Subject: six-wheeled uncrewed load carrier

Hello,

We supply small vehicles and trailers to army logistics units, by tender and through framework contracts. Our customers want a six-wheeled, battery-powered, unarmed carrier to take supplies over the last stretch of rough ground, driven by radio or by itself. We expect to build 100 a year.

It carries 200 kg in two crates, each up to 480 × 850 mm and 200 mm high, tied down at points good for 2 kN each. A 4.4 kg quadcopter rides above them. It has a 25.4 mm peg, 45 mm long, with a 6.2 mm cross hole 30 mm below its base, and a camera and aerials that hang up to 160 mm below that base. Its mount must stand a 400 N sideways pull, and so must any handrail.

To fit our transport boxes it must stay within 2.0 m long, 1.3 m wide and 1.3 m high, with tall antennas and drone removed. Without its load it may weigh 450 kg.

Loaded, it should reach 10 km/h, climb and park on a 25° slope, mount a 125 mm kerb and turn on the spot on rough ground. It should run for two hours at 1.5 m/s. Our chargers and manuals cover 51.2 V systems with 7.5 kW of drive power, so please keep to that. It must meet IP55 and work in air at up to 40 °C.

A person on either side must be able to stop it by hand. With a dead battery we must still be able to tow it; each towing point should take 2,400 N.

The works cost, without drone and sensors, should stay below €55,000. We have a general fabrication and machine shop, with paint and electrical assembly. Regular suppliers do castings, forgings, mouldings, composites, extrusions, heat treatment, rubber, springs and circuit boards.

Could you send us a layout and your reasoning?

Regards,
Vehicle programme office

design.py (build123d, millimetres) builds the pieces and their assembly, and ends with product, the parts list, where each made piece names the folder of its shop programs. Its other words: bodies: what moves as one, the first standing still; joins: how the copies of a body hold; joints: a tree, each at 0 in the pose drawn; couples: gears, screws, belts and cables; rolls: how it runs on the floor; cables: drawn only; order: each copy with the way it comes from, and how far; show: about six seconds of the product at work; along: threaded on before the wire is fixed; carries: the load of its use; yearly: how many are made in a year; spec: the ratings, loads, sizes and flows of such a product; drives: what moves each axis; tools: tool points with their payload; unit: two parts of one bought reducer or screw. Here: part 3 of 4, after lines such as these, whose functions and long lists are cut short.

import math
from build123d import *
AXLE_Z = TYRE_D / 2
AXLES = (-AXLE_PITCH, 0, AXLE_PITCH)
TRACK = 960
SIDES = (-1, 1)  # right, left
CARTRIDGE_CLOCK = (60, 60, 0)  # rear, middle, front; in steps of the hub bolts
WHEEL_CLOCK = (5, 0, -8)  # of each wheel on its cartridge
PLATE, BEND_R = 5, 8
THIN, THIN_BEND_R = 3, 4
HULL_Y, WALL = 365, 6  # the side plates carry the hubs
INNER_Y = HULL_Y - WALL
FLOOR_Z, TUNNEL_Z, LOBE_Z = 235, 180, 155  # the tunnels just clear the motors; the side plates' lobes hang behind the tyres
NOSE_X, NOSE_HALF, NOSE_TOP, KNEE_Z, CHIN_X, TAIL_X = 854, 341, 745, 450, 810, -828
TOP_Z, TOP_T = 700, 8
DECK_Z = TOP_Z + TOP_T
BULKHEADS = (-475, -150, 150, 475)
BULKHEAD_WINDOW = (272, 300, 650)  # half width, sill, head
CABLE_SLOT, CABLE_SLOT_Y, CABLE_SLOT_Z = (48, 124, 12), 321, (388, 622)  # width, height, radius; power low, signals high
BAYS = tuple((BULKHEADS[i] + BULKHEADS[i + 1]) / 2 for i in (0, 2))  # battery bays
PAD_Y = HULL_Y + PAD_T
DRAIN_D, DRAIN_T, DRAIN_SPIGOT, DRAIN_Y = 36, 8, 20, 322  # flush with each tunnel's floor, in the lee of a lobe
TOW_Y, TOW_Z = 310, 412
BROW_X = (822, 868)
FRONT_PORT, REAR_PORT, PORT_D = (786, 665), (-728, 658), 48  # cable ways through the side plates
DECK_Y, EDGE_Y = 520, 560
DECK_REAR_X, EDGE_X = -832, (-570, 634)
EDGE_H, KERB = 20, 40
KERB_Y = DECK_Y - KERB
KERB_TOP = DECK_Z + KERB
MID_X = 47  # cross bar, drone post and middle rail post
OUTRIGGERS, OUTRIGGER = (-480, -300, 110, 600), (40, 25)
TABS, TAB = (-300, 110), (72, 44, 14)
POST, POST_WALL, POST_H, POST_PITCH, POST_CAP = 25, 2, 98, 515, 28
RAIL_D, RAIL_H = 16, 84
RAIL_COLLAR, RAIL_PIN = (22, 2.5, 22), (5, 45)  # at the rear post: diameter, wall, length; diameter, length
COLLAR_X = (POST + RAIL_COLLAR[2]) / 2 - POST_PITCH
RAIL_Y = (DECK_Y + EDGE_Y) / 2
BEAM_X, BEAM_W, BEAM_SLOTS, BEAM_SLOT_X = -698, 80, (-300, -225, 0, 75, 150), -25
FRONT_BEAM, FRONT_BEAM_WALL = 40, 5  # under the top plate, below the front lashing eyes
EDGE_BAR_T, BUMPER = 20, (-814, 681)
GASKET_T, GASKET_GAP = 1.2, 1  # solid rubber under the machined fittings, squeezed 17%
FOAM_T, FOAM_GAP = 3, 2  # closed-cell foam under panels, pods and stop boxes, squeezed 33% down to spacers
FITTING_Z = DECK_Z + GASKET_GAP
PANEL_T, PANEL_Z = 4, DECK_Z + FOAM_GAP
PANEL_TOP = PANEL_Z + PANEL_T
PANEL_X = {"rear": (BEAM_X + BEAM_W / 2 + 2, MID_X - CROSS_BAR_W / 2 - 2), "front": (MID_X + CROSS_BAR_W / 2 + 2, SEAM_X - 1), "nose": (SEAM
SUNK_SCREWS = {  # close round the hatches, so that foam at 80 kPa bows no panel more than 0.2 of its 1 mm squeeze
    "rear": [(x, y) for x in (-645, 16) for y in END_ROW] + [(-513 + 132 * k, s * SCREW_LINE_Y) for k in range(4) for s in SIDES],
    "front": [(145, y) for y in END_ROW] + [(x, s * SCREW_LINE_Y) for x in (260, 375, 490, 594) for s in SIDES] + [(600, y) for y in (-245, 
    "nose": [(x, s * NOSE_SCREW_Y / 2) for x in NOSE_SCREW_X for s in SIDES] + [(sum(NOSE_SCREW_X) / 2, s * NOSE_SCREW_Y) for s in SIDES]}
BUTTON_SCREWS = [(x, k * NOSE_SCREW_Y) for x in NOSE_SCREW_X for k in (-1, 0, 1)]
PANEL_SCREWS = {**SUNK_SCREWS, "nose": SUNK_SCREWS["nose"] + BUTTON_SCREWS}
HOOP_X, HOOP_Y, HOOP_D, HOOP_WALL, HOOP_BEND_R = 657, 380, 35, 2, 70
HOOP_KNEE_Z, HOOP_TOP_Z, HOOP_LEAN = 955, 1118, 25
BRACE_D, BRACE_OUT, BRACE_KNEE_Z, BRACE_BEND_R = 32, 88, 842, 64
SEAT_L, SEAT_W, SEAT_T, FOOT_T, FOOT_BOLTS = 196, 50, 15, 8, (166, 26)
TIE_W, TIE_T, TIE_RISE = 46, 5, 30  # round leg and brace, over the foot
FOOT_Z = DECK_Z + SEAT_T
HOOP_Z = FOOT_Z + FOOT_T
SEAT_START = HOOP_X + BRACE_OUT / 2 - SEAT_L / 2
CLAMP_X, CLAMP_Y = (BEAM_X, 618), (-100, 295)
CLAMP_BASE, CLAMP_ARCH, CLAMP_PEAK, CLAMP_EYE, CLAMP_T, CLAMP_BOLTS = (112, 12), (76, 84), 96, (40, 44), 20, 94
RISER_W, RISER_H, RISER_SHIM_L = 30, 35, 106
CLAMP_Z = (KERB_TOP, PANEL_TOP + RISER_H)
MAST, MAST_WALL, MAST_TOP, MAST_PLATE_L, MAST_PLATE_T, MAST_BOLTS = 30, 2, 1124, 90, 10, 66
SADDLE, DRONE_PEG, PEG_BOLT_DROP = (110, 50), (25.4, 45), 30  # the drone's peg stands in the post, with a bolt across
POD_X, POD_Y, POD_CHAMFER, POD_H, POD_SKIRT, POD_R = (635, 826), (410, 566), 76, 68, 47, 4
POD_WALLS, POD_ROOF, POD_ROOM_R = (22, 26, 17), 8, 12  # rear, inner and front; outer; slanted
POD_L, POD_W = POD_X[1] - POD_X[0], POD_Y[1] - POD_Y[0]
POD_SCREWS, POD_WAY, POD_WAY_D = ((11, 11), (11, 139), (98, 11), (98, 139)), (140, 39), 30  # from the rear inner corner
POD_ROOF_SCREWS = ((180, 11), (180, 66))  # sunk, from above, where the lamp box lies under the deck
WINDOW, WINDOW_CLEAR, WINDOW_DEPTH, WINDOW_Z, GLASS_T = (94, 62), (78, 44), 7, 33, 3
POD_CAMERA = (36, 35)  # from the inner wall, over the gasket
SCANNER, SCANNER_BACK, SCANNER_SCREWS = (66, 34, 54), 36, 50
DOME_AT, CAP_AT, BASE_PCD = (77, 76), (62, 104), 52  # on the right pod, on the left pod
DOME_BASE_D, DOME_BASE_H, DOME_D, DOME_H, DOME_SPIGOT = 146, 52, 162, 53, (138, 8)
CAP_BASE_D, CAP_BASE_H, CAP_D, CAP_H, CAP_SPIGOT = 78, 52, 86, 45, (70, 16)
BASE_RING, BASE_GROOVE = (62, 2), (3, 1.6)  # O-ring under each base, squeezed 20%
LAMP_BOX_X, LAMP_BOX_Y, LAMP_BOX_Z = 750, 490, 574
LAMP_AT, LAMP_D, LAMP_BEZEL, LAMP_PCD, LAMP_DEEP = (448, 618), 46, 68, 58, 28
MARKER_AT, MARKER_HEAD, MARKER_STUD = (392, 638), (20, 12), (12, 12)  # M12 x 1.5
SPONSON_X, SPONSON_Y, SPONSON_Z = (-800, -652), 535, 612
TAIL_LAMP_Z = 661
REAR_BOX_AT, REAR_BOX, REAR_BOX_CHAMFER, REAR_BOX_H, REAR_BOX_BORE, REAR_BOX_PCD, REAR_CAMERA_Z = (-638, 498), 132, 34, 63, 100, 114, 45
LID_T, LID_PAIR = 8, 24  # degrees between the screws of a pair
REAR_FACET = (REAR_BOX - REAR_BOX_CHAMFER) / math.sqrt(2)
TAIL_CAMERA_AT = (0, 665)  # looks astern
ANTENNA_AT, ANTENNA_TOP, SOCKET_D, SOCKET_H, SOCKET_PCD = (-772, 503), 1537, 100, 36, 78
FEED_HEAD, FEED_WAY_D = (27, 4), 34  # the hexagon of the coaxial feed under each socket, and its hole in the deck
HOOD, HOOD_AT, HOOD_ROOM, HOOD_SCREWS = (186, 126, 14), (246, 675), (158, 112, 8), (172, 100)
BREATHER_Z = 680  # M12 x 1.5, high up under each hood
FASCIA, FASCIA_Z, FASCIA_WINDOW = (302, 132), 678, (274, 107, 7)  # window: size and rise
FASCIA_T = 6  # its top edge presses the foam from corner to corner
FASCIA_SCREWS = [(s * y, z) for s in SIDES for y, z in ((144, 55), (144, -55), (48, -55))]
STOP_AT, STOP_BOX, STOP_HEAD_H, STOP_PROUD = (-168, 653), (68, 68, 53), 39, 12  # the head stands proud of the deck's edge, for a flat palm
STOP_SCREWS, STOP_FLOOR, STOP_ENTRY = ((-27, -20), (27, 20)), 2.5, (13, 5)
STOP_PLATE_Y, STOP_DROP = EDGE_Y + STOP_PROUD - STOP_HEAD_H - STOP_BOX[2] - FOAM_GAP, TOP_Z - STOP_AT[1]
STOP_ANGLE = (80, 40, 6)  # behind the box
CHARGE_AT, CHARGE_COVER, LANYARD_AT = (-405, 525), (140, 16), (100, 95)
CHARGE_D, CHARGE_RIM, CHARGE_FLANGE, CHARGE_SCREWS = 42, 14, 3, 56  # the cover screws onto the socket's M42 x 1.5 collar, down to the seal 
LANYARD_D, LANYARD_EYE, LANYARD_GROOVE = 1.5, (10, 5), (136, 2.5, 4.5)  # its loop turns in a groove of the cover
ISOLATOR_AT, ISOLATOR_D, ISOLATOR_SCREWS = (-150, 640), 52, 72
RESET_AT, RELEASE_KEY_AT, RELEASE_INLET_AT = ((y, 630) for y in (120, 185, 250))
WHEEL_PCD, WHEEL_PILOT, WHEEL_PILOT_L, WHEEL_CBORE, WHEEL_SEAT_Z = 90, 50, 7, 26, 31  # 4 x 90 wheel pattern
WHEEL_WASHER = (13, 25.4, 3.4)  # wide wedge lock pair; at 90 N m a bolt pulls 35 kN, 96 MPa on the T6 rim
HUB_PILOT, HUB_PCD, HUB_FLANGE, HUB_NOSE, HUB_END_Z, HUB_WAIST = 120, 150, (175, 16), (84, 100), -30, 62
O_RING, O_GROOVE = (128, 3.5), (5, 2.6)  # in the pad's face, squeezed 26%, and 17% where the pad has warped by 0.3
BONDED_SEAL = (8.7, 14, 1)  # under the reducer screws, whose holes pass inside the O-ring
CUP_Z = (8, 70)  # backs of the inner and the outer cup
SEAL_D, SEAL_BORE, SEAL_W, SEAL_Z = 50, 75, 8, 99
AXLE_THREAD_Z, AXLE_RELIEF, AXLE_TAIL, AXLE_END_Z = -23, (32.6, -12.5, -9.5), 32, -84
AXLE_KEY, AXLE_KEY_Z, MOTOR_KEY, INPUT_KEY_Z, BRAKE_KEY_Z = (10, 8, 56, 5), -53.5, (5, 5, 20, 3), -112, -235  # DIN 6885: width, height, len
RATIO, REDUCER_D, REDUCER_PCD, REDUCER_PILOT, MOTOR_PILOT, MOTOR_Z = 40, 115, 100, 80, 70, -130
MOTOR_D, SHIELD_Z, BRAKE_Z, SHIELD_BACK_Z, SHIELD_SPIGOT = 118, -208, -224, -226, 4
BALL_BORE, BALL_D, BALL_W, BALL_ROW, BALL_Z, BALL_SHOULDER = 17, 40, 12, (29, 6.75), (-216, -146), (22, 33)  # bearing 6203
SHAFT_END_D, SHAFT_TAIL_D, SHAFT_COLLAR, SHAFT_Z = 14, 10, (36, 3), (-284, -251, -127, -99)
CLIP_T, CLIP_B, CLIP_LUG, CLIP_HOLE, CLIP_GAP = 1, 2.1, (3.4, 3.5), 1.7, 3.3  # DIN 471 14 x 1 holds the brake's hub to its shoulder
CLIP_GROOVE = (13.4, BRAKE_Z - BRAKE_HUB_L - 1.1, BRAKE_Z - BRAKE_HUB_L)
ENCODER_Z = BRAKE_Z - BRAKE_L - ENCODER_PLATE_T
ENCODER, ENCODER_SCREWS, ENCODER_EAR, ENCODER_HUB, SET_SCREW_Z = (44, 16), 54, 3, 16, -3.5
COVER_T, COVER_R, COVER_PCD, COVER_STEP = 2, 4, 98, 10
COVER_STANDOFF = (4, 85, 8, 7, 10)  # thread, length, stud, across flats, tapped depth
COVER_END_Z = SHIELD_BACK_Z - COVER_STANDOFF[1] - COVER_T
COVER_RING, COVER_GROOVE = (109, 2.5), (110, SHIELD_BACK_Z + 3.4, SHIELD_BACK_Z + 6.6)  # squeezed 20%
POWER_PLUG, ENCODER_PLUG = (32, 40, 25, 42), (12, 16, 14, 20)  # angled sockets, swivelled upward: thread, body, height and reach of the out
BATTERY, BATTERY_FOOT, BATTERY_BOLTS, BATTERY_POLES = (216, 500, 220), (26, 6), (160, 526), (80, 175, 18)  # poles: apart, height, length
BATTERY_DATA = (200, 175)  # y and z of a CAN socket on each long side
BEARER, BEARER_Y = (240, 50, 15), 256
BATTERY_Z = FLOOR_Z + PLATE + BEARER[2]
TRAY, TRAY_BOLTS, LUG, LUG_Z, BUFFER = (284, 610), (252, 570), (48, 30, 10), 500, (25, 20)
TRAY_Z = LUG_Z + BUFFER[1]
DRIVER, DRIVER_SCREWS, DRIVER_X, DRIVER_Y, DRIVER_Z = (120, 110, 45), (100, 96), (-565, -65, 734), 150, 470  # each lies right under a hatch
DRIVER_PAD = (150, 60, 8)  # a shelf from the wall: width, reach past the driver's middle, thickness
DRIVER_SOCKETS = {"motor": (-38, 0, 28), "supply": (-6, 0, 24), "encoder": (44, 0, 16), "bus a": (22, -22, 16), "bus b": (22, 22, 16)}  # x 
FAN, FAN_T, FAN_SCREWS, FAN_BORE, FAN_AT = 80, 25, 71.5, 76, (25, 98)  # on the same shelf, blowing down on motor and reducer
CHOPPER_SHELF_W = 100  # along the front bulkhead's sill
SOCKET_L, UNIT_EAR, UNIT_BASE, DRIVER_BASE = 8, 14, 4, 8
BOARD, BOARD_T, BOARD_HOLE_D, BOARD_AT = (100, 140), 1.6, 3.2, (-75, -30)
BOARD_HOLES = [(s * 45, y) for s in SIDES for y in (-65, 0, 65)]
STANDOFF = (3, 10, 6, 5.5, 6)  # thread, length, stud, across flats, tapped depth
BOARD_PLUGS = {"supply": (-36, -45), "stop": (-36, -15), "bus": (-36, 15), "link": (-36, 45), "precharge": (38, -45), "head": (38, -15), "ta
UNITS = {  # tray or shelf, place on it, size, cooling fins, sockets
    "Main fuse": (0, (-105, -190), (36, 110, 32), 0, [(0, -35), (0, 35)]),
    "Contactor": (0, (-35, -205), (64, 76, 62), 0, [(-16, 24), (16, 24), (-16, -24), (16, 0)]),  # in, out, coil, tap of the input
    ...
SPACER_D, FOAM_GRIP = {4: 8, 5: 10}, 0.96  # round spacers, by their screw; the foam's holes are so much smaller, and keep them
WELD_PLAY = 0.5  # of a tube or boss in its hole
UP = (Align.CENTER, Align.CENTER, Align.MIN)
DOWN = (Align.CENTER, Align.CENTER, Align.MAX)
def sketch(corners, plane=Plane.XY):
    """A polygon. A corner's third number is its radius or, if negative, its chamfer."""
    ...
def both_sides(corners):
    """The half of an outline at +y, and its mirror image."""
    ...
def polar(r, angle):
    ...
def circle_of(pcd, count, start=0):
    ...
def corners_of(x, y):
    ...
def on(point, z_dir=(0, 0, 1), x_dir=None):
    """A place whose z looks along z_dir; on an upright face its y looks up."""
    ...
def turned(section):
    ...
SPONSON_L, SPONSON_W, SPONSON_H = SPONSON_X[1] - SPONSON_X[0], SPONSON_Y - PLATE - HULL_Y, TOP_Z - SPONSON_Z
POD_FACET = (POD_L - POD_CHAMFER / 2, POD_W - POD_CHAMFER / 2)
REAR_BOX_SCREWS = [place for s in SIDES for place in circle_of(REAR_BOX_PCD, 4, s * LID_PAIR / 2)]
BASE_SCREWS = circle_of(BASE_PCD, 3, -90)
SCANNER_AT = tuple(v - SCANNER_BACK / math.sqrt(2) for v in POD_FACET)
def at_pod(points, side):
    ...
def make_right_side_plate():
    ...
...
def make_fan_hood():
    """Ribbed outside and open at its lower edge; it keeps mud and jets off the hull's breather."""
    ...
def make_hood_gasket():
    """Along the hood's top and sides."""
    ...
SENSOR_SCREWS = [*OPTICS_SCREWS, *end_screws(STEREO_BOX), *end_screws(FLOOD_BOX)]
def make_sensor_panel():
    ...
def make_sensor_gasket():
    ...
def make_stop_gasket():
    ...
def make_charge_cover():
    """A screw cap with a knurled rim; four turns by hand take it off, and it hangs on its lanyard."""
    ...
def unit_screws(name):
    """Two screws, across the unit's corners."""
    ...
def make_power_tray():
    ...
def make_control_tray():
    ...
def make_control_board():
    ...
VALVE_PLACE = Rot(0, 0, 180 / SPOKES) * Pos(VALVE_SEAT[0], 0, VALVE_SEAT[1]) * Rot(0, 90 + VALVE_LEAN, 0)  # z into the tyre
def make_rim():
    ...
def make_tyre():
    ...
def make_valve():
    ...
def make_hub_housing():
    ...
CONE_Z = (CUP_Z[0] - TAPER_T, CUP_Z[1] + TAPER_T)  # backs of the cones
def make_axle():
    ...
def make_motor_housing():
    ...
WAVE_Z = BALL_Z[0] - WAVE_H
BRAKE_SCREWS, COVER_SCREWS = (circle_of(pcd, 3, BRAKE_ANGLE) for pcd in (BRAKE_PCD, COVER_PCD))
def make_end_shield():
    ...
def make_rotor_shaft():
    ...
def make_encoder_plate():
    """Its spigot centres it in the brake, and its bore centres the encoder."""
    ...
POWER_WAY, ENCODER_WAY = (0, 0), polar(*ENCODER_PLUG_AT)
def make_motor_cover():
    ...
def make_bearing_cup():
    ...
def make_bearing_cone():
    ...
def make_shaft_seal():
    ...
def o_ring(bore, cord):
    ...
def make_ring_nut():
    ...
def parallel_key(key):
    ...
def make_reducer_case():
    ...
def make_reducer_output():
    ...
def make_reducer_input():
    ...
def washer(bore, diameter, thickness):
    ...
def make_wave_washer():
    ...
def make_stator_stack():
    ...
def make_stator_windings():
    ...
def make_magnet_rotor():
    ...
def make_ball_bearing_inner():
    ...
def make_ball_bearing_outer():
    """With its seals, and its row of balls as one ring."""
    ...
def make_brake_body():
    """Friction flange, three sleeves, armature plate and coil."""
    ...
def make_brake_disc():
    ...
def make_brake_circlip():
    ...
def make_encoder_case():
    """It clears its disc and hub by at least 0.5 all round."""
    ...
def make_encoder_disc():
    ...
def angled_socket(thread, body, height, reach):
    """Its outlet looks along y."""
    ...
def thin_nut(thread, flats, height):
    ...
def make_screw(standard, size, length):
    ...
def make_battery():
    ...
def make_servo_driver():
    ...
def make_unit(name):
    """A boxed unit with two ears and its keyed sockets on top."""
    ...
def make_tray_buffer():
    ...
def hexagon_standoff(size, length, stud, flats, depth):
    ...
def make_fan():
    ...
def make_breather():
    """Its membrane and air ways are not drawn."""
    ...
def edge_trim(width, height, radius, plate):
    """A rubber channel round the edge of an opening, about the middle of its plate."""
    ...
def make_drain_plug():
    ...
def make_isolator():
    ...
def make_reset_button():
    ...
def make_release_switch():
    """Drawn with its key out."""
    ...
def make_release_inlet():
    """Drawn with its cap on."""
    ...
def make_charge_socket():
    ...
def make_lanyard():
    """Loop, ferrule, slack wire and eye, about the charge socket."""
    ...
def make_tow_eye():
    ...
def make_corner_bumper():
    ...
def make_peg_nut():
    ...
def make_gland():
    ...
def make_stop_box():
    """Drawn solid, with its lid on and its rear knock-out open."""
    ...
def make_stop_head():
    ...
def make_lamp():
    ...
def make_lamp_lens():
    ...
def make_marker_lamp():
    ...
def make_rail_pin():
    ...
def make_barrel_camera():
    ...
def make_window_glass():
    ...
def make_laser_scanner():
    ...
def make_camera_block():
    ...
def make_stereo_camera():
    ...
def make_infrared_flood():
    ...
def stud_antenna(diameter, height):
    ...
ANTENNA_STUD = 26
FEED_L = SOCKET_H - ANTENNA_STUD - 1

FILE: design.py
def make_antenna_feed():
    """It stays in the socket with its lead; its sprung pin meets the rod's stud, so the rod screws in and out without twisting the lead."""
    with BuildPart() as feed:
        with BuildSketch():
            RegularPolygon(FEED_HEAD[0] / 2, 6, major_radius=False)
        extrude(amount=-FEED_HEAD[1])
        revolve(sketch([(0, 0), (SOCKET_THREAD / 2, 0), (SOCKET_THREAD / 2, FEED_L, -0.6), (2, FEED_L), (2, FEED_L + 1), (0, FEED_L + 1)], Plane.XZ), Axis.Z)
    return feed.part


def make_rod_antenna():
    top = ANTENNA_TOP - FITTING_Z - SOCKET_H
    return turned([(0, -ANTENNA_STUD), (SOCKET_THREAD / 2, -ANTENNA_STUD, -0.6), (SOCKET_THREAD / 2, 0), (29, 0), (29, 12), (26.5, 16), (25.5, 165), (27.5, 168), (27.5, 195), (22, 200),
                   (19, 235), (17.5, 335), (17.5, top, 4), (0, top)])


def make_whip_antenna():
    return turned([(0, -8), (4, -8, -0.6), (4, 0), (9, 0), (9, 8), (4, 30), (1.5, 40), (1.5, 138), (3.5, 140), (3.5, 146, 2), (0, 146)])


DRONE_ARM, DRONE_ARM_Z = 312, 48


def make_drone():
    """The quadcopter that rides on the post."""
    plan = [(178, 30, 25), (120, 76, 40), (-20, 80, 40), (-95, 55, 25)]
    with BuildPart() as drone:
        for z, scale_ in ((0, 0.86), (35, 1), (78, 1), (108, 0.7)):
            with BuildSketch(Plane.XY.offset(z)):
                add(sketch([(x * (1 + scale_) / 2, y * scale_, r * scale_) for x, y, r in both_sides(plan)]))
        loft(ruled=True)
        for a, b in corners_of(2, 2):
            root, tip = Vector(25 + a * 65, b * 40, DRONE_ARM_Z), Vector(a * DRONE_ARM, b * DRONE_ARM, DRONE_ARM_Z)
            with Locations(on(root, tuple((tip - root).normalized()))):
                Cylinder(12, (tip - root).length, align=UP)
            with Locations(tip + (0, 0, -24)):
                add(turned([(0, 0), (38, 0, 14), (40, 50, 6), (10, 50), (10, 56), (0, 56)]))
        with Locations((135, 0, -66)):  # gimbal
            add(turned([(0, -46), (46, -46, 34), (46, 40, 18), (24, 40), (24, 80), (0, 80)]))
        with Locations(*[(x, s * 62, 30) for x in (-40, 95) for s in SIDES if x > 0 or s < 0]):  # link antennas
            Cylinder(2.5, 190, align=DOWN)
        add(turned([(0, 0), (DRONE_PEG[0] / 2, 0), (DRONE_PEG[0] / 2, -DRONE_PEG[1], -2), (0, -DRONE_PEG[1])]))
        with Locations(on((0, 0, -PEG_BOLT_DROP), (1, 0, 0))):
            Cylinder(6.2 / 2, MAST, mode=Mode.SUBTRACT)
    return drone.part


def make_propeller():
    blade = [(20, -10), (90, -24, 60), (280, -6, 5), (280, 6, 5), (110, 24, 80), (20, 10)]
    with BuildPart() as propeller:
        extrude(sketch(blade + [(-c[0], -c[1], *c[2:]) for c in blade]), 4)
        Cylinder(18, 9, align=UP)
    return propeller.part


# ================================================================ where each copy stands
X, Y, Z = Vector(1, 0, 0), Vector(0, 1, 0), Vector(0, 0, 1)
RIGHT, AFT, FORE, UNDER = (0, -1, 0), (-1, 0, 0), (1, 0, 0), (0, 0, -1)
FLIP, QUARTER = Rot(180, 0, 0), Rot(0, 0, 90)
ENDS = (-1, 1)  # rear, front


def spread(frames, points, z=0, turn=Location()):
    """A place at each point of each frame."""
    return [frame * Pos(x, y, z) * turn for frame in frames for x, y in points]


def lifted(frames, z, turn=Location()):
    return spread(frames, [(0, 0)], z, turn)


def point(frame, x, y, z):
    return (frame * Pos(x, y, z)).position


def upright(x, inner_y, thickness, z):
    """A lengthwise plate on each side, with its inner face at inner_y."""
    return [on((x, y, z), RIGHT) for y in (-inner_y, inner_y + thickness)]


def key_seats(frames, key, shaft, z):
    return [frame * on((shaft / 2 - key[3], 0, z), FORE, (0, 0, 1)) for frame in frames]


def pod_point(side, x, y, z):
    return Vector(*at_pod([(x, y)], side)[0], PANEL_Z + z)


def on_covers(way):
    """On the end of each motor's cover, with y upward."""
    return [on(point(drive, *way, COVER_END_Z), (0, -s, 0)) for drive, (s, k) in zip(DRIVES, CORNERS)]


GROUND = [Location()]
CORNERS = [(s, k) for s in SIDES for k in range(3)]
DRIVES = [on((AXLES[k], s * PAD_Y, AXLE_Z), (0, s, 0)) * Rot(0, 0, CARTRIDGE_CLOCK[k]) for s, k in CORNERS]
HUBS = [drive * Rot(0, 0, WHEEL_CLOCK[k]) for drive, (s, k) in zip(DRIVES, CORNERS)]
WHEELS = lifted(HUBS, TRACK / 2 - PAD_Y)
TO_AXLE = [math.copysign(1, axle - x) for axle, x in zip(AXLES, DRIVER_X)]
DRIVERS = [on((DRIVER_X[k], s * DRIVER_Y, DRIVER_Z), x_dir=(TO_AXLE[k], 0, 0)) for s, k in CORNERS]
SHELVES = [on((DRIVER_X[k], s * DRIVER_Y, DRIVER_Z - DRIVER_PAD[2] / 2), (0, 0, s * TO_AXLE[k]), (TO_AXLE[k], 0, 0)) for s, k in CORNERS]
FANS = [Pos(DRIVER_X[k] + TO_AXLE[k] * FAN_AT[0], s * (DRIVER_Y + FAN_AT[1]), DRIVER_Z) for s, k in CORNERS]
CHOPPER_SHELF = [Pos(BULKHEADS[-1] + (PLATE + CHOPPER_SHELF_W) / 2, 0, BULKHEAD_WINDOW[1] - PLATE)]
BATTERIES = [Pos(x, 0, BATTERY_Z) for x in BAYS]
TRAYS = [Pos(x, 0, TRAY_Z) for x in BAYS]
UNIT_AT = {name: (TRAYS + CHOPPER_SHELF)[unit[0]] * Pos(*unit[1], PLATE) for name, unit in UNITS.items()}
BOARD_PLACE = TRAYS[1] * Pos(*BOARD_AT, PLATE + STANDOFF[1])
FEET = [Pos(e * (SEAT_START + SEAT_L / 2), s * HOOP_Y, FOOT_Z) for e in ENDS for s in SIDES]

POSTS = [Pos(MID_X + k * POST_PITCH, s * RAIL_Y, DECK_Z) for s in SIDES for k in (-1, 0, 1)]
MAST_FOOT = [Pos(MID_X, 0, KERB_TOP) * QUARTER]
BASES = [Pos(pod_point(s, *at, POD_H)) * Rot(0, 0, 90 * (s - 1)) for s, at in zip(SIDES, (DOME_AT, CAP_AT))]
SCANNERS = [on(pod_point(s, *SCANNER_AT, -FOAM_GAP), x_dir=(1, -s, 0)) for s in SIDES]
REAR_BOXES = [Pos(REAR_BOX_AT[0], s * REAR_BOX_AT[1], FITTING_Z) * Rot(0, 0, 45 * (s - 1)) for s in SIDES]
SOCKETS = [Pos(ANTENNA_AT[0], s * ANTENNA_AT[1], FITTING_Z) for s in SIDES]
HOODS = [on((NOSE_X + GASKET_GAP, s * HOOD_AT[0], HOOD_AT[1]), FORE) for s in SIDES]
FASCIA_PLACE = [on((NOSE_X + FOAM_GAP, 0, FASCIA_Z), FORE)]
LAMPS = [on((POD_X[1] + GASKET_GAP, s * LAMP_AT[0], LAMP_AT[1]), FORE) * QUARTER for s in SIDES] + [on((SPONSON_X[0] - GASKET_GAP, s * (HULL_Y + SPONSON_W / 2), TAIL_LAMP_Z), AFT) for s in SIDES]
MARKERS = [on((POD_X[1], s * MARKER_AT[0], MARKER_AT[1]), FORE) for s in SIDES]
STOP_SEATS = [on((STOP_AT[0], s * STOP_PLATE_Y, STOP_AT[1]), (0, s, 0)) for s in SIDES]
STOPS = lifted(STOP_SEATS, FOAM_GAP)
CHARGE = [on((CHARGE_AT[0], -HULL_Y, CHARGE_AT[1]), RIGHT)]
ISOLATOR, RESET, RELEASE_KEY, RELEASE_INLET, TAIL_CAMERA = ([on((TAIL_X, *at), AFT)] for at in (ISOLATOR_AT, RESET_AT, RELEASE_KEY_AT, RELEASE_INLET_AT, TAIL_CAMERA_AT))
RAILS = [Pos(MID_X, s * RAIL_Y, DECK_Z + RAIL_H - WELD_PLAY / 2) for s in SIDES]
DRONE = [Pos(MID_X, 0, MAST_TOP)]
CAMERAS = [on(pod_point(s, POD_L, *POD_CAMERA), FORE) for s in SIDES] + [box * on((*polar(REAR_FACET, 45), REAR_CAMERA_Z), (1, 1, 0)) for box in REAR_BOXES] + TAIL_CAMERA
STRIP_OUT = PLATE / math.sqrt(2)
SQUEEZE, FOAM_SQUEEZE = (GASKET_T - GASKET_GAP) / 2, (FOAM_T - FOAM_GAP) / 2
LID_Z = REAR_BOX_H + GASKET_GAP

AT = {
    "Right side plate": upright(0, INNER_Y, WALL, AXLE_Z)[:1],
    "Left side plate": upright(0, INNER_Y, WALL, AXLE_Z)[1:],
    "Axle tunnel": [Pos(x, 0, TUNNEL_Z) for x in AXLES],
    "Floor plate": [Pos(x, 0, FLOOR_Z) for x in BAYS],
    "Nose plate": [Pos(NOSE_X, 0, KNEE_Z)],
    "Corner strip": [on((NOSE_X - PLATE + STRIP_OUT, -NOSE_HALF - STRIP_OUT, KNEE_Z), (-1, 1, 0)), on((NOSE_X - PLATE, NOSE_HALF, KNEE_Z), (1, 1, 0))],
    "Tail plate": [Pos(TAIL_X, 0, FLOOR_Z)],
    "Bulkhead": [on((x - PLATE / 2, 0, FLOOR_Z + PLATE), FORE) for x in BULKHEADS],
    "Hub pad": DRIVES,
    "Driver pad": SHELVES,
    "Chopper shelf": CHOPPER_SHELF,
    "Battery bearer": [Pos(x, s * BEARER_Y, FLOOR_Z + PLATE) * Rot(0, 0, 90 * (s - 1)) for x in BAYS for s in SIDES],
    "Tray lug": [Pos(bay + x, y, LUG_Z - LUG[2]) * Rot(0, 0, 180 * (x > 0)) for bay in BAYS for x, y in corners_of(*TRAY_BOLTS)],
    "Drain boss": [Pos(x, DRAIN_Y, TUNNEL_Z) for x in AXLES],
    "Tow pad": [on((TAIL_X + PLATE, s * TOW_Y, TOW_Z), FORE) for s in SIDES],
    "Top plate": [Pos(0, 0, TOP_Z)],
    "Brow": [Pos(BROW_X[0], 0, DECK_Z)],
    "Brow cap": upright(BROW_X[0] + THIN, NOSE_HALF - PLATE, PLATE, DECK_Z),
    "Lamp box": [Pos((LAMP_BOX_X + POD_X[1]) / 2, s * HULL_Y, LAMP_BOX_Z) * Rot(0, 0, 90 * s) for s in SIDES],
    "Lamp box front": [on((POD_X[1] - PLATE * (s > 0), s * HULL_Y, LAMP_BOX_Z), (s, 0, 0)) for s in SIDES],
    "Lamp box back": [on((LAMP_BOX_X + PLATE * (s < 0), s * HULL_Y, LAMP_BOX_Z), (s, 0, 0)) for s in SIDES],
    "Sponson": [Pos(SPONSON_X[0], s * (HULL_Y + SPONSON_W / 2), SPONSON_Z) for s in SIDES],
    "Sponson end": upright(SPONSON_X[0], SPONSON_Y - PLATE, PLATE, SPONSON_Z),
    "Stop plate": spread(STOP_SEATS, [(0, STOP_DROP)], 0, FLIP),
    "Edge tube": [Pos(EDGE_MID, s * RAIL_Y, DECK_Z - EDGE_H / 2) * Rot(90 * (s + 1), 0, 0) for s in SIDES],
    "Edge bar": upright(DECK_REAR_X, EDGE_Y - EDGE_BAR_T, EDGE_BAR_T, TOP_Z),
    "Lashing tab": [place for x in TABS for place in upright(x, EDGE_Y - 2 - PLATE, PLATE, DECK_Z - EDGE_H)],
    "Outrigger": [Pos(x, s * (HULL_Y + DECK_Y) / 2, TOP_Z - OUTRIGGER[1] / 2) * QUARTER for s in SIDES for x in OUTRIGGERS],
    "Kerb": [Pos(EDGE_MID, s * (KERB_Y + KERB / 2), DECK_Z + KERB / 2) for s in SIDES],
    "Cross bar": [Pos(MID_X, 0, DECK_Z + KERB / 2) * QUARTER],
    "Rear beam": [Pos(BEAM_X, 0, DECK_Z + KERB / 2) * QUARTER],
    "Front beam": [Pos(CLAMP_X[1], 0, TOP_Z - FRONT_BEAM / 2) * QUARTER],
    "Sleeve boss": spread(GROUND, SLEEVE_BOSSES, KERB_TOP),
    "Rail post": lifted(POSTS, POST_H / 2, on((0, 0, 0), FORE, (0, 0, 1))),
    "Post cap": lifted(POSTS, POST_H),
    "Rail": RAILS,
    "Rail collar": spread(RAILS, [(COLLAR_X, 0)], -WELD_PLAY),
    "Rail pin": spread(RAILS, [(COLLAR_X, 0)], RAIL_COLLAR[0] / 2 + 2),
    "Hoop seat": lifted(FEET, -SEAT_T),
    **{f"{which.title()} panel": [Pos(panel_middle(which), 0, PANEL_Z)] for which in PANEL_X},
    **{f"{which.title()} gasket": [Pos(panel_middle(which), 0, DECK_Z - FOAM_SQUEEZE)] for which in PANEL_X},
    "Deck spacer": spread(GROUND, sum(PANEL_SCREWS.values(), []), DECK_Z),
    "Riser shim": [Pos(CLAMP_X[1], y, DECK_Z) * QUARTER for y in CLAMP_Y],
    "Deck screw": spread(GROUND, sum(SUNK_SCREWS.values(), []), PANEL_TOP),
    "Nose panel screw": spread(GROUND, BUTTON_SCREWS, PANEL_TOP),
    "Hoop foot": FEET,
    "Hoop half": [Pos(e * HOOP_X, s * HOOP_Y, HOOP_Z) * Rot(0, 0, -90 * s) for e in ENDS for s in SIDES],
    "Hoop brace": [Pos(e * (HOOP_X + BRACE_OUT), s * HOOP_Y, HOOP_Z) * Rot(0, 0, 90 * (e + 1)) for e in ENDS for s in SIDES],
    "Hoop tie": [Pos(e * (HOOP_X + BRACE_OUT / 2), s * (HOOP_Y + WELD_PLAY / 2), HOOP_Z + TIE_RISE) * Rot(0, 0, 90 * (e - 1)) for e in ENDS for s in SIDES],
    "Hoop sleeve": [Pos(e * HOOP_X, 0, HOOP_TOP_Z - WELD_PLAY) * QUARTER for e in ENDS],
    "Hoop bolt": spread(FEET, corners_of(*FOOT_BOLTS), FOOT_T),
    "Litter clamp": [on((x - CLAMP_T / 2, y, z), FORE) for x, z in zip(CLAMP_X, CLAMP_Z) for y in CLAMP_Y],
    "Clamp riser": [Pos(CLAMP_X[1], y, PANEL_TOP + RISER_H / 2) * QUARTER for y in CLAMP_Y],
    "Rear clamp bolt": [Pos(CLAMP_X[0], y, CLAMP_Z[0] + CLAMP_BASE[1]) for y in CLAMP_HOLES],
    "Front clamp bolt": spread(GROUND, RISER_BOLTS, CLAMP_Z[1] + CLAMP_BASE[1]),
    "Post plate": MAST_FOOT,
    "Drone saddle": lifted(DRONE, -PLATE),
    "Peg bolt": [DRONE[0] * on((-MAST / 2, 0, -PEG_BOLT_DROP), AFT)],
    "Peg nut": [DRONE[0] * on((MAST / 2, 0, -PEG_BOLT_DROP), FORE)],
    "Drone post": lifted(MAST_FOOT, MAST_PLATE_T + MAST_L / 2, Rot(0, 90, 0)),
    "Post screw": spread(MAST_FOOT, circle_of(MAST_BOLTS, 2), MAST_PLATE_T),
    "Drone": DRONE,
    "Propeller": [DRONE[0] * Pos(a * DRONE_ARM, b * DRONE_ARM, DRONE_ARM_Z + 32) * Rot(0, 0, -45 * a * b) for a, b in corners_of(2, 2)],
    "Right pod": [Pos(pod_point(-1, 0, 0, 0))],
    "Left pod": [Pos(pod_point(1, 0, 0, 0))],
    "Pod gasket": [Pos(pod_point(-1, 0, 0, FOAM_SQUEEZE)) * FLIP, Pos(pod_point(1, 0, 0, FOAM_SQUEEZE - FOAM_T))],
    "Pod spacer": spread(GROUND, [c for s in SIDES for c in at_pod(POD_SCREWS + POD_ROOF_SCREWS, s)], DECK_Z),
    "Pod roof screw": [Pos(pod_point(s, x, y, POD_H)) for s in SIDES for x, y in POD_ROOF_SCREWS],
    "Pod screw": spread(GROUND, [c for s in SIDES for c in at_pod(POD_SCREWS, s)], TOP_Z, FLIP),
    "Window glass": [on(pod_point(s, *POD_FACET, WINDOW_Z), (1, s, 0)) * Pos(0, 0, -WINDOW_DEPTH) for s in SIDES],
    "Laser scanner": SCANNERS,
    "Scanner screw": spread(SCANNERS, circle_of(SCANNER_SCREWS, 2), 43),
    "Barrel camera": CAMERAS,
    "Base O-ring": lifted(BASES, BASE_GROOVE[1] / 2),
    "Dome base": BASES[:1],
    "Cap base": BASES[1:],
    "Base screw": spread(BASES, BASE_SCREWS, -POD_ROOF, FLIP),
    "Satellite array": lifted(BASES[:1], BASE_TOPS[0]),
    "Heading antenna": lifted(BASES[1:], BASE_TOPS[1]),
    "Large radome": lifted(BASES[:1], DOME_BASE_H),
    "Small radome": lifted(BASES[1:], CAP_BASE_H),
    "Radome screw": [BASES[1] * on((0, s * CAP_D / 2, CAP_SCREW_Z), (0, s, 0)) for s in SIDES],
    "Rear box": REAR_BOXES,
    "Box gasket": lifted(REAR_BOXES, SQUEEZE - GASKET_T) + lifted(REAR_BOXES, REAR_BOX_H - SQUEEZE),
    "Box lid": lifted(REAR_BOXES[:1], LID_Z),
    "Whip lid": lifted(REAR_BOXES[1:], LID_Z),
    "Whip antenna": lifted(REAR_BOXES[1:], LID_Z + LID_T),
    "Box screw": spread(REAR_BOXES, REAR_BOX_SCREWS, LID_Z + LID_T),
    "Socket gasket": lifted(SOCKETS, SQUEEZE - GASKET_T),
    "Antenna socket": SOCKETS,
    "Antenna feed": SOCKETS,
    "Socket screw": spread(SOCKETS, circle_of(SOCKET_PCD, 4), SOCKET_SEAT),
    "Rod antenna": lifted(SOCKETS, SOCKET_H),
    "Hood gasket": lifted(HOODS, SQUEEZE - GASKET_T),
    "Fan hood": HOODS,
    "Hood screw": spread(HOODS, corners_of(*HOOD_SCREWS), HOOD[2]),
    "Breather": [on((NOSE_X, s * HOOD_AT[0], BREATHER_Z), FORE) for s in SIDES],
    "Fan": FANS,
    "Fan screw": spread(FANS, corners_of(FAN_SCREWS, FAN_SCREWS), FAN_T),
    **{name: FASCIA_PLACE for name in ("Sensor panel", "Camera block", "Stereo camera", "Infrared flood")},
    "Sensor gasket": lifted(FASCIA_PLACE, -FOAM_GAP - FOAM_SQUEEZE),
    "Fascia spacer": spread(FASCIA_PLACE, FASCIA_SCREWS, -FOAM_GAP),
    "Sensor screw": spread(FASCIA_PLACE, SENSOR_SCREWS, FASCIA_T),
    "Fascia screw": spread(FASCIA_PLACE, FASCIA_SCREWS, FASCIA_T),
    "Lamp gasket": lifted(LAMPS, SQUEEZE - GASKET_T),
    "Lamp": LAMPS,
    "Headlamp lens": lifted(LAMPS[:2], 1),
    "Tail lamp lens": lifted(LAMPS[2:], 1),
    "Lamp screw": spread(LAMPS, circle_of(LAMP_PCD, 2), 3),
    "Marker lamp": MARKERS,
    "Stop gasket": lifted(STOP_SEATS, -FOAM_SQUEEZE),
    "Stop spacer": spread(STOP_SEATS, STOP_SCREWS),
    "Stop box": STOPS,
    "Stop head": lifted(STOPS, STOP_BOX[2]),
    "Stop screw": spread(STOPS, STOP_SCREWS, STOP_FLOOR),
    "Gland": lifted(STOP_SEATS, HULL_Y - STOP_PLATE_Y) + lifted(STOP_SEATS, -STOP_ANGLE[2], FLIP),
    "Slot trim": [on((x, s * CABLE_SLOT_Y, z), FORE) for x in BULKHEADS for s in SIDES for z in CABLE_SLOT_Z],
    "Port trim": [on((x, s * (HULL_Y - WALL / 2), z), (0, -s, 0)) for s in SIDES for x, z in (REAR_PORT, FRONT_PORT)],
    "Charge socket": CHARGE,
    "Charge socket screw": spread(CHARGE, circle_of(CHARGE_SCREWS, 2), CHARGE_FLANGE),
    "Charge cover": CHARGE,
    "Lanyard": CHARGE,
    "Lanyard screw": spread(CHARGE, [LANYARD_AT], LANYARD_EYE[1]),
    "Isolator": ISOLATOR,
    "Isolator screw": spread(ISOLATOR, circle_of(ISOLATOR_SCREWS, 2), 5),
    "Reset button": RESET,
    "Reset nut": lifted(RESET, -PLATE, FLIP),
    "Release switch": RELEASE_KEY,
    "Release inlet": RELEASE_INLET,
    "Release nut": lifted(RELEASE_KEY + RELEASE_INLET, -PLATE, FLIP),
    "Tow eye": [on((TAIL_X, s * TOW_Y, TOW_Z), AFT) * QUARTER for s in SIDES],
    "Drain plug": [on((x, DRAIN_Y, TUNNEL_Z - DRAIN_T), UNDER) for x in AXLES],
    "Corner bumper": [on((BUMPER[0], s * EDGE_Y, BUMPER[1]), (0, s, 0)) for s in SIDES],
    "Rim": WHEELS,
    "Tyre": WHEELS,
    "Valve": [wheel * VALVE_PLACE for wheel in WHEELS],
    "Wheel washer": spread(WHEELS, circle_of(WHEEL_PCD, 4), WHEEL_SEAT_Z),
    "Wheel bolt": spread(WHEELS, circle_of(WHEEL_PCD, 4), WHEEL_SEAT_Z + WHEEL_WASHER[2]),
    **{name: HUBS for name in ("Axle", "Reducer output")},
    **{name: DRIVES for name in ("Hub housing", "Reducer case", "Reducer input", "Motor housing", "End shield", "Rotor shaft", "Stator stack", "Stator windings", "Magnet rotor", "Brake body", "Brake disc")},
    "Bearing cup": [drive * place for drive in DRIVES for place in (Pos(0, 0, CUP_Z[0]) * FLIP, Pos(0, 0, CUP_Z[1]))],
    "Bearing cone": [hub * place for hub in HUBS for place in (Pos(0, 0, CUP_Z[0]) * FLIP, Pos(0, 0, CUP_Z[1]))],
    "Shaft seal": lifted(DRIVES, SEAL_Z, FLIP),
    "O-ring": lifted(DRIVES, -O_GROOVE[1] / 2),
    "Ring nut": lifted(HUBS, CONE_Z[0], FLIP),
    "Axle key": key_seats(HUBS, AXLE_KEY, AXLE_TAIL, AXLE_KEY_Z),
    "Input key": key_seats(DRIVES, MOTOR_KEY, SHAFT_END_D, INPUT_KEY_Z),
    "Brake key": key_seats(DRIVES, MOTOR_KEY, SHAFT_END_D, BRAKE_KEY_Z),
    **{f"Ball bearing {which}": [drive * Pos(0, 0, z) for drive in DRIVES for z in BALL_Z] for which in ("inner", "outer")},
    "Hub bolt": spread(DRIVES, circle_of(HUB_PCD, 6), HUB_FLANGE[1]),
    "Wave washer": lifted(DRIVES, WAVE_Z),
    "Bonded seal": spread(DRIVES, circle_of(REDUCER_PCD, 4, 45), HUB_FLANGE[1]),
    "Reducer screw": spread(DRIVES, circle_of(REDUCER_PCD, 4, 45), HUB_FLANGE[1] + BONDED_SEAL[2]),
    "Motor screw": spread(DRIVES, circle_of(REDUCER_PCD, 4, 45), SHIELD_BACK_Z, FLIP),
    "Brake circlip": lifted(DRIVES, CLIP_GROOVE[2] - CLIP_T),
    "Brake screw": spread(DRIVES, BRAKE_SCREWS, ENCODER_Z, FLIP),
    **{f"Encoder {which}": lifted(DRIVES, ENCODER_Z) for which in ("plate", "case", "disc")},
    "Encoder screw": spread(DRIVES, circle_of(ENCODER_SCREWS, 2), ENCODER_Z - ENCODER_EAR, FLIP),
    "Hub set screw": [drive * on((0, SHAFT_TAIL_D / 2 + 3, ENCODER_Z + SET_SCREW_Z), (0, 1, 0)) for drive in DRIVES],
    "Cover standoff": spread(DRIVES, COVER_SCREWS, SHIELD_BACK_Z, FLIP),
    "Cover O-ring": lifted(DRIVES, sum(COVER_GROOVE[1:]) / 2),
    "Motor cover": lifted(DRIVES, COVER_END_Z + COVER_T),
    "Cover screw": spread(DRIVES, COVER_SCREWS, COVER_END_Z, FLIP),
    "Drive socket": on_covers(POWER_WAY),
    "Socket nut": spread(DRIVES, [POWER_WAY], COVER_END_Z + COVER_T),
    "Encoder socket": on_covers(ENCODER_WAY),
    "Encoder nut": spread(DRIVES, [ENCODER_WAY], COVER_END_Z + COVER_T),
    "Servo driver": DRIVERS,
    "Driver screw": spread(DRIVERS, corners_of(*DRIVER_SCREWS), DRIVER_BASE),
    "Battery": BATTERIES,
    "Battery bolt": spread(BATTERIES, corners_of(*BATTERY_BOLTS), BATTERY_FOOT[1]),
    "Tray buffer": spread(TRAYS, corners_of(*TRAY_BOLTS), -BUFFER[1]),
    "Power tray": TRAYS[:1],
    "Control tray": TRAYS[1:],
    "Tray screw": spread(TRAYS, corners_of(*TRAY_BOLTS), PLATE),
    **{name: [place] for name, place in UNIT_AT.items()},
    "Unit screw": [screw for name, place in UNIT_AT.items() for screw in spread([place], unit_screws(name), UNIT_BASE)],
    "Standoff": spread([BOARD_PLACE], BOARD_HOLES, -STANDOFF[1]),
    "Control board": [BOARD_PLACE],
    "Board screw": spread([BOARD_PLACE], BOARD_HOLES, BOARD_T)}

# Screws go in with medium thread locker, which also seals the tapped holes that open into the hull;
# the wheel bolts have wedge lock washers instead, and the drone's bolt a lock nut.
SCREWS = {  # standard, size, length
    "Deck screw": ("ISO10642", 5, 12), "Nose panel screw": ("ISO7380", 5, 12), "Hoop bolt": ("ISO4762", 8, 20), "Rear clamp bolt": ("ISO4762", 6, 25),
    "Front clamp bolt": ("ISO4762", 6, 60), "Post screw": ("ISO4762", 6, 20), "Peg bolt": ("ISO7380", 6, 40), "Pod screw": ("ISO4762", 5, 20), "Pod roof screw": ("ISO10642", 5, 80),
    "Scanner screw": ("ISO4762", 4, 50), "Base screw": ("ISO4762", 5, 16), "Radome screw": ("ISO4762", 4, 16), "Box screw": ("ISO4762", 5, 80), "Socket screw": ("ISO4762", 6, 30),
    "Hood screw": ("ISO7380", 4, 20), "Fan screw": ("ISO4762", 4, 35), "Sensor screw": ("ISO7380", 3, 12), "Fascia screw": ("ISO7380", 4, 16),
    "Lamp screw": ("ISO7380", 3, 8), "Stop screw": ("ISO4762", 4, 10), "Charge socket screw": ("ISO7380", 4, 10), "Lanyard screw": ("ISO7380", 4, 12),
    "Isolator screw": ("ISO7380", 5, 10), "Wheel bolt": ("ISO4762", 12, 25), "Hub bolt": ("ISO4762", 10, 30),
    "Reducer screw": ("ISO4762", 8, 60), "Motor screw": ("ISO4762", 6, 110), "Brake screw": ("ISO4762", 4, 60), "Encoder screw": ("ISO4762", 3, 8),
    "Hub set screw": ("ISO4026", 3, 3), "Cover screw": ("ISO4762", 4, 10), "Driver screw": ("ISO4762", 5, 16), "Battery bolt": ("ISO4762", 8, 20), "Tray screw": ("ISO4762", 6, 12),
    "Unit screw": ("ISO4762", 4, 10), "Board screw": ("ISO4762", 3, 6)}


def copies(name, piece):
    return [place * piece for place in AT[name]]


def screws(name):
    return copies(name, make_screw(*SCREWS[name]))


if __name__ == "__main__":
    assembly = Compound(children=[
        *copies("Right side plate", make_right_side_plate()),  # Right side plate
        *copies("Left side plate", make_left_side_plate()),  # Left side plate
        *copies("Axle tunnel", make_axle_tunnel()),  # Axle tunnel
        *copies("Floor plate", make_floor_plate()),  # Floor plate
        *copies("Nose plate", make_nose_plate()),  # Nose plate
        *copies("Corner strip", make_corner_strip()),  # Corner strip
        *copies("Tail plate", make_tail_plate()),  # Tail plate
        *copies("Bulkhead", make_bulkhead()),  # Bulkhead
        *copies("Hub pad", make_hub_pad()),  # Hub pad
        *copies("Driver pad", make_driver_pad()),  # Driver pad
        *copies("Chopper shelf", make_chopper_shelf()),  # Chopper shelf
        *copies("Battery bearer", make_battery_bearer()),  # Battery bearer
        *copies("Tray lug", make_tray_lug()),  # Tray lug
        *copies("Drain boss", make_drain_boss()),  # Drain boss
        *copies("Tow pad", make_tow_pad()),  # Tow pad
        *copies("Top plate", make_top_plate()),  # Top plate
        *copies("Brow", make_brow()),  # Brow
        *copies("Brow cap", make_brow_cap()),  # Brow cap
        *copies("Lamp box", make_lamp_box()),  # Lamp box
        *copies("Lamp box front", make_lamp_box_front()),  # Lamp box front
        *copies("Lamp box back", make_lamp_box_back()),  # Lamp box back
        *copies("Sponson", make_sponson()),  # Sponson
        *copies("Sponson end", make_sponson_end()),  # Sponson end
        *copies("Stop plate", make_stop_plate()),  # Stop plate
        *copies("Edge tube", make_edge_tube()),  # Edge tube
        *copies("Edge bar", make_edge_bar()),  # Edge bar
        *copies("Lashing tab", make_lashing_tab()),  # Lashing tab
        *copies("Outrigger", make_outrigger()),  # Outrigger
        *copies("Kerb", make_kerb()),  # Kerb
        *copies("Cross bar", make_cross_bar()),  # Cross bar
        *copies("Rear beam", make_rear_beam()),  # Rear beam
        *copies("Front beam", make_front_beam()),  # Front beam
        *copies("Sleeve boss", make_sleeve_boss()),  # Sleeve boss
        *copies("Rail post", make_rail_post()),  # Rail post
        *copies("Post cap", make_post_cap()),  # Post cap
        *copies("Rail", make_rail()),  # Rail
        *copies("Rail collar", make_rail_collar()),  # Rail collar
        *copies("Rail pin", make_rail_pin()),  # Rail pin
        *copies("Hoop seat", make_hoop_seat()),  # Hoop seat
        *copies("Rear panel", make_rear_panel()),  # Rear panel
        *copies("Front panel", make_front_panel()),  # Front panel
        *copies("Nose panel", make_nose_panel()),  # Nose panel
        *copies("Rear gasket", make_rear_gasket()),  # Rear gasket
        *copies("Front gasket", make_front_gasket()),  # Front gasket
        *copies("Nose gasket", make_nose_gasket()),  # Nose gasket
        *copies("Deck spacer", washer(5.3, SPACER_D[5], FOAM_GAP)),  # Deck spacer
        *copies("Riser shim", make_riser_shim()),  # Riser shim
        *screws("Deck screw"),  # Deck screw
        *screws("Nose panel screw"),  # Nose panel screw
        *copies("Hoop foot", make_hoop_foot()),  # Hoop foot
        *copies("Hoop half", make_hoop_half()),  # Hoop half
        *copies("Hoop brace", make_hoop_brace()),  # Hoop brace
        *copies("Hoop tie", make_hoop_tie()),  # Hoop tie
        *copies("Hoop sleeve", make_hoop_sleeve()),  # Hoop sleeve
        *screws("Hoop bolt"),  # Hoop bolt
        *copies("Litter clamp", make_litter_clamp()),  # Litter clamp
        *copies("Clamp riser", make_clamp_riser()),  # Clamp riser
        *screws("Rear clamp bolt"),  # Rear clamp bolt
        *screws("Front clamp bolt"),  # Front clamp bolt
        *copies("Post plate", make_post_plate()),  # Post plate
        *copies("Drone saddle", make_drone_saddle()),  # Drone saddle
        *screws("Peg bolt"),  # Peg bolt
        *copies("Peg nut", make_peg_nut()),  # Peg nut
        *copies("Drone post", make_drone_post()),  # Drone post
        *screws("Post screw"),  # Post screw
        *copies("Drone", make_drone()),  # Drone
        *copies("Propeller", make_propeller()),  # Propeller
        *copies("Right pod", make_right_pod()),  # Right pod
        *copies("Left pod", make_left_pod()),  # Left pod
        *copies("Pod gasket", make_pod_gasket()),  # Pod gasket
        *copies("Pod spacer", washer(5.3, SPACER_D[5], FOAM_GAP)),  # Pod spacer
        *screws("Pod roof screw"),  # Pod roof screw
        *screws("Pod screw"),  # Pod screw
        *copies("Window glass", make_window_glass()),  # Window glass
        *copies("Laser scanner", make_laser_scanner()),  # Laser scanner
        *screws("Scanner screw"),  # Scanner screw
        *copies("Barrel camera", make_barrel_camera()),  # Barrel camera
        *copies("Base O-ring", o_ring(*BASE_RING)),  # Base O-ring
        *copies("Dome base", make_dome_base()),  # Dome base
        *copies("Cap base", make_cap_base()),  # Cap base
        *screws("Base screw"),  # Base screw
        *copies("Satellite array", stud_antenna(118, 30)),  # Satellite array

        *copies("Heading antenna", stud_antenna(66, 21)),  # Heading antenna
        *copies("Large radome", make_large_radome()),  # Large radome
        *copies("Small radome", make_small_radome()),  # Small radome
        *screws("Radome screw"),  # Radome screw
        *copies("Rear box", make_rear_box()),  # Rear box
        *copies("Box gasket", make_box_gasket()),  # Box gasket
        *copies("Box lid", make_box_lid()),  # Box lid
        *copies("Whip lid", make_whip_lid()),  # Whip lid
        *copies("Whip antenna", make_whip_antenna()),  # Whip antenna
        *screws("Box screw"),  # Box screw
        *copies("Socket gasket", make_socket_gasket()),  # Socket gasket
        *copies("Antenna socket", make_antenna_socket()),  # Antenna socket
        *copies("Antenna feed", make_antenna_feed()),  # Antenna feed
        *screws("Socket screw"),  # Socket screw
        *copies("Rod antenna", make_rod_antenna()),  # Rod antenna
        *copies("Hood gasket", make_hood_gasket()),  # Hood gasket
        *copies("Fan hood", make_fan_hood()),  # Fan hood
        *screws("Hood screw"),  # Hood screw
        *copies("Breather", make_breather()),  # Breather
        *copies("Fan", make_fan()),  # Fan
        *screws("Fan screw"),  # Fan screw
        *copies("Sensor panel", make_sensor_panel()),  # Sensor panel
        *copies("Camera block", make_camera_block()),  # Camera block
        *copies("Stereo camera", make_stereo_camera()),  # Stereo camera
        *copies("Infrared flood", make_infrared_flood()),  # Infrared flood
        *copies("Sensor gasket", make_sensor_gasket()),  # Sensor gasket
        *copies("Fascia spacer", washer(4.3, SPACER_D[4], FOAM_GAP)),  # Fascia spacer
        *screws("Sensor screw"),  # Sensor screw
        *screws("Fascia screw"),  # Fascia screw
        *copies("Lamp gasket", make_lamp_gasket()),  # Lamp gasket
        *copies("Lamp", make_lamp()),  # Lamp
        *copies("Headlamp lens", make_lamp_lens()),  # Headlamp lens
        *copies("Tail lamp lens", make_lamp_lens()),  # Tail lamp lens
        *screws("Lamp screw"),  # Lamp screw
        *copies("Marker lamp", make_marker_lamp()),  # Marker lamp
        *copies("Stop gasket", make_stop_gasket()),  # Stop gasket
        *copies("Stop spacer", washer(4.3, SPACER_D[4], FOAM_GAP)),  # Stop spacer
        *copies("Stop box", make_stop_box()),  # Stop box
        *copies("Stop head", make_stop_head()),  # Stop head
        *screws("Stop screw"),  # Stop screw
        *copies("Gland", make_gland()),  # Gland
        *copies("Slot trim", edge_trim(*CABLE_SLOT, PLATE)),  # Slot trim
        *copies("Port trim", edge_trim(PORT_D, PORT_D, PORT_D / 2, WALL)),  # Port trim
        *copies("Charge socket", make_charge_socket()),  # Charge socket
        *screws("Charge socket screw"),  # Charge socket screw
        *copies("Charge cover", make_charge_cover()),  # Charge cover
        *copies("Lanyard", make_lanyard()),  # Lanyard
        *screws("Lanyard screw"),  # Lanyard screw
        *copies("Isolator", make_isolator()),  # Isolator
        *screws("Isolator screw"),  # Isolator screw
        *copies("Reset button", make_reset_button()),  # Reset button
        *copies("Reset nut", thin_nut(22, 26, 2.5)),  # Reset nut
        *copies("Release switch", make_release_switch()),  # Release switch
        *copies("Release inlet", make_release_inlet()),  # Release inlet
        *copies("Release nut", thin_nut(22, 26, 2.5)),  # Release nut
        *copies("Tow eye", make_tow_eye()),  # Tow eye
        *copies("Drain plug", make_drain_plug()),  # Drain plug
        *copies("Corner bumper", make_corner_bumper()),  # Corner bumper
        *copies("Rim", make_rim()),  # Rim
        *copies("Tyre", make_tyre()),  # Tyre
        *copies("Valve", make_valve()),  # Valve
        *copies("Wheel washer", washer(*WHEEL_WASHER)),  # Wheel washer
        *screws("Wheel bolt"),  # Wheel bolt
        *copies("Axle", make_axle()),  # Axle
        *copies("Reducer output", make_reducer_output()),  # Reducer output
        *copies("Hub housing", make_hub_housing()),  # Hub housing
        *copies("Reducer case", make_reducer_case()),  # Reducer case
        *copies("Reducer input", make_reducer_input()),  # Reducer input
        *copies("Motor housing", make_motor_housing()),  # Motor housing
        *copies("End shield", make_end_shield()),  # End shield
        *copies("Rotor shaft", make_rotor_shaft()),  # Rotor shaft
        *copies("Stator stack", make_stator_stack()),  # Stator stack
        *copies("Stator windings", make_stator_windings()),  # Stator windings
        *copies("Magnet rotor", make_magnet_rotor()),  # Magnet rotor
        *copies("Brake body", make_brake_body()),  # Brake body
        *copies("Brake disc", make_brake_disc()),  # Brake disc
        *copies("Bearing cup", make_bearing_cup()),  # Bearing cup
        *copies("Bearing cone", make_bearing_cone()),  # Bearing cone
        *copies("Shaft seal", make_shaft_seal()),  # Shaft seal
        *copies("O-ring", o_ring(*O_RING)),  # O-ring
        *copies("Ring nut", make_ring_nut()),  # Ring nut
        *copies("Axle key", parallel_key(AXLE_KEY)),  # Axle key
        *copies("Input key", parallel_key(MOTOR_KEY)),  # Input key
        *copies("Brake key", parallel_key(MOTOR_KEY)),  # Brake key
        *copies("Ball bearing inner", make_ball_bearing_inner()),  # Ball bearing inner
        *copies("Ball bearing outer", make_ball_bearing_outer()),  # Ball bearing outer
        *screws("Hub bolt"),  # Hub bolt
        *copies("Wave washer", make_wave_washer()),  # Wave washer
        *copies("Bonded seal", washer(*BONDED_SEAL)),  # Bonded seal
        *screws("Reducer screw"),  # Reducer screw
        *screws("Motor screw"),  # Motor screw
        *copies("Brake circlip", make_brake_circlip()),  # Brake circlip
        *screws("Brake screw"),  # Brake screw
        *copies("Encoder plate", make_encoder_plate()),  # Encoder plate
        *copies("Encoder case", make_encoder_case()),  # Encoder case
        *copies("Encoder disc", make_encoder_disc()),  # Encoder disc
        *screws("Encoder screw"),  # Encoder screw
        *screws("Hub set screw"),  # Hub set screw
        *copies("Cover standoff", hexagon_standoff(*COVER_STANDOFF)),  # Cover standoff
        *copies("Cover O-ring", o_ring(*COVER_RING)),  # Cover O-ring
        *copies("Motor cover", make_motor_cover()),  # Motor cover
        *screws("Cover screw"),  # Cover screw
        *copies("Drive socket", angled_socket(*POWER_PLUG)),  # Drive socket
        *copies("Socket nut", thin_nut(POWER_PLUG[0], 36, 4)),  # Socket nut
        *copies("Encoder socket", angled_socket(*ENCODER_PLUG)),  # Encoder socket
        *copies("Encoder nut", thin_nut(ENCODER_PLUG[0], 17, 4)),  # Encoder nut
        *copies("Servo driver", make_servo_driver()),  # Servo driver
        *screws("Driver screw"),  # Driver screw
        *copies("Battery", make_battery()),  # Battery
        *screws("Battery bolt"),  # Battery bolt
        *copies("Tray buffer", make_tray_buffer()),  # Tray buffer
        *copies("Power tray", make_power_tray()),  # Power tray
        *copies("Control tray", make_control_tray()),  # Control tray
        *screws("Tray screw"),  # Tray screw
        *copies("Main fuse", make_unit("Main fuse")),  # Main fuse
        *copies("Contactor", make_unit("Contactor")),  # Contactor
        *copies("Precharge unit", make_unit("Precharge unit")),  # Precharge unit
        *copies("Auxiliary fuses", make_unit("Auxiliary fuses")),  # Auxiliary fuses
        *copies("Distribution block", make_unit("Distribution block")),  # Distribution block
        *copies("Converter 24 V", make_unit("Converter 24 V")),  # Converter 24 V
        *copies("Converter 12 V", make_unit("Converter 12 V")),  # Converter 12 V
        *copies("Radio", make_unit("Radio")),  # Radio
        *copies("Safety relay", make_unit("Safety relay")),  # Safety relay
        *copies("Ethernet switch", make_unit("Ethernet switch")),  # Ethernet switch
        *copies("Navigation computer", make_unit("Navigation computer")),  # Navigation computer
        *copies("Inertial unit", make_unit("Inertial unit")),  # Inertial unit
        *copies("Release unit", make_unit("Release unit")),  # Release unit
        *copies("Brake chopper", make_unit("Brake chopper")),  # Brake chopper
        *screws("Unit screw"),  # Unit screw
        *copies("Standoff", hexagon_standoff(*STANDOFF)),  # Standoff
        *copies("Control board", make_control_board()),  # Control board
        *screws("Board screw"),  # Board screw
    ])


# ================================================================ harness
BEND = 3.4  # bend radius of a cable, in diameters
DIP, DIP_FLAT, DIP_REACH = 22, 40, 100  # of the lanes under the front beam: depth, and half lengths
RED, BLACK, ORANGE, GREY, BLUE = "red rubber", "black rubber", "orange rubber", "grey rubber", "blue rubber"


def lead(diameter, finish, *corners):
    """A cable that runs straight from corner to corner and rounds each of them."""
    points = [Vector(c) for c in corners]
    ways = [(b - a).normalized() for a, b in zip(points, points[1:])]
    stops = [(points[0], ways[0])]
    for corner, before, after in zip(points[1:], ways, ways[1:]):
        reach = max(BEND * diameter * math.tan(math.radians(before.get_angle(after)) / 2), diameter)
        stops += [(corner - before * reach, before), (corner + after * reach, after)]
    stops.append((points[-1], ways[-1]))
    return {"d": diameter, "finish": finish, "through": [["frame", [round(v, 2) for v in p], [round(v, 4) for v in w]] for p, w in stops]}


def at_z(p, z):
    return Vector(p.X, p.Y, z)


def at_y(p, y):
    return Vector(p.X, y, p.Z)


def socket(name, k):
    return point(UNIT_AT[name], *UNITS[name][4][k], UNITS[name][2][2] + SOCKET_L)


def board_plug(name):
    return point(BOARD_PLACE, *BOARD_PLUGS[name], BOARD_T)


def driver_socket(k, name):
    return point(DRIVERS[k], *DRIVER_SOCKETS[name][:2], DRIVER[2] + SOCKET_L)


def bus_socket(k, outer):
    return sorted((driver_socket(k, "bus a"), driver_socket(k, "bus b")), key=lambda p: abs(p.Y))[outer]


def outlet(name, k, plug):
    return point(AT[name][k], 0, plug[3], plug[2])


def battery_data(k, end):
    return point(BATTERIES[k], end * (BATTERY[0] / 2 + SOCKET_L), *BATTERY_DATA)


def pole(k, end):
    return point(BATTERIES[k], end * BATTERY_POLES[0] / 2, -BATTERY[1] / 2 - BATTERY_POLES[2], BATTERY_POLES[1])


def arch(a, b, z, rise=0):
    return a, at_z(a, z), at_z(b, z + rise), b


def trunk(start, y, z, x, skew=0):
    """From a socket up, out to a lane along the wall, and along that to x."""
    return start, at_z(start, z), (start.X + skew, y, z), (x, y, z)


def front_trunk(start, y, z, x, skew=0):
    """The same toward the nose, dipping under the front beam."""
    *lane, end = trunk(start, y, z, x, skew)
    return *lane, *[(CLAMP_X[1] + along, y, z - down) for along, down in ((-DIP_REACH, 0), (-DIP_FLAT, DIP), (DIP_FLAT, DIP), (DIP_REACH, 0))], end


def power_cables():
    fuse, switch = socket("Main fuse", 0), [point(ISOLATOR[0], s * 13, 0, -45 - SOCKET_L) for s in (1, -1)]
    contactor, minus, level = socket("Contactor", 0), socket("Distribution block", 1), ISOLATOR_AT[1]
    charge, inlet = point(CHARGE[0], 0, 0, -22), socket("Auxiliary fuses", 4)
    dump, chopper = socket("Distribution block", 10), socket("Brake chopper", 0)
    return [
        lead(13, RED, pole(0, -1), at_y(pole(0, -1), -322), (pole(0, -1).X, -322, 620), at_z(fuse, 620), fuse),
        lead(13, RED, socket("Main fuse", 1), at_z(socket("Main fuse", 1), level), switch[0]),
        lead(13, RED, switch[1], (contactor.X - 60, switch[1].Y, level), at_z(contactor, level), contactor),
        lead(13, RED, *arch(socket("Contactor", 1), socket("Distribution block", 0), 650)),
        lead(13, BLACK, pole(0, 1), at_y(pole(0, 1), -314), at_y(pole(1, -1), -314), pole(1, -1)),
        lead(13, BLACK, pole(1, 1), at_y(pole(1, 1), -333), (pole(1, 1).X, -333, 340), (minus.X, -333, 340), (minus.X, -333, 624), at_z(minus, 624), minus),
        lead(13, RED, *arch(socket("Contactor", 3), socket("Auxiliary fuses", 0), 662)),
        lead(12, ORANGE, dump, at_z(dump, 625), (0, dump.Y, 625), (50, 318, 425), (chopper.X, 318, 425), at_z(chopper, 425), chopper),
        lead(10, ORANGE, charge, at_y(charge, -312), (charge.X, -260, 605), at_z(inlet, 605), inlet),
        lead(7, BLACK, *arch(socket("Auxiliary fuses", 1), socket("Distribution block", 2), 603)),
        lead(7, ORANGE, *arch(socket("Auxiliary fuses", 2), socket("Converter 24 V", 0), 684)),
        lead(7, ORANGE, *arch(socket("Auxiliary fuses", 3), socket("Converter 12 V", 0), 600)),
        lead(5, ORANGE, *arch(socket("Auxiliary fuses", 5), socket("Precharge unit", 0), 590)),
        lead(5, ORANGE, *arch(socket("Precharge unit", 2), socket("Distribution block", 9), 600)),
        lead(6, ORANGE, *arch(socket("Converter 24 V", 1), board_plug("supply"), 636)),
        lead(5, ORANGE, *arch(socket("Converter 24 V", 2), socket("Safety relay", 6), 600, 12)),
        lead(6, ORANGE, *arch(socket("Converter 12 V", 1), socket("Navigation computer", 4), 618)),
        lead(6, ORANGE, *arch(socket("Converter 12 V", 2), socket("Ethernet switch", 1), 600))]
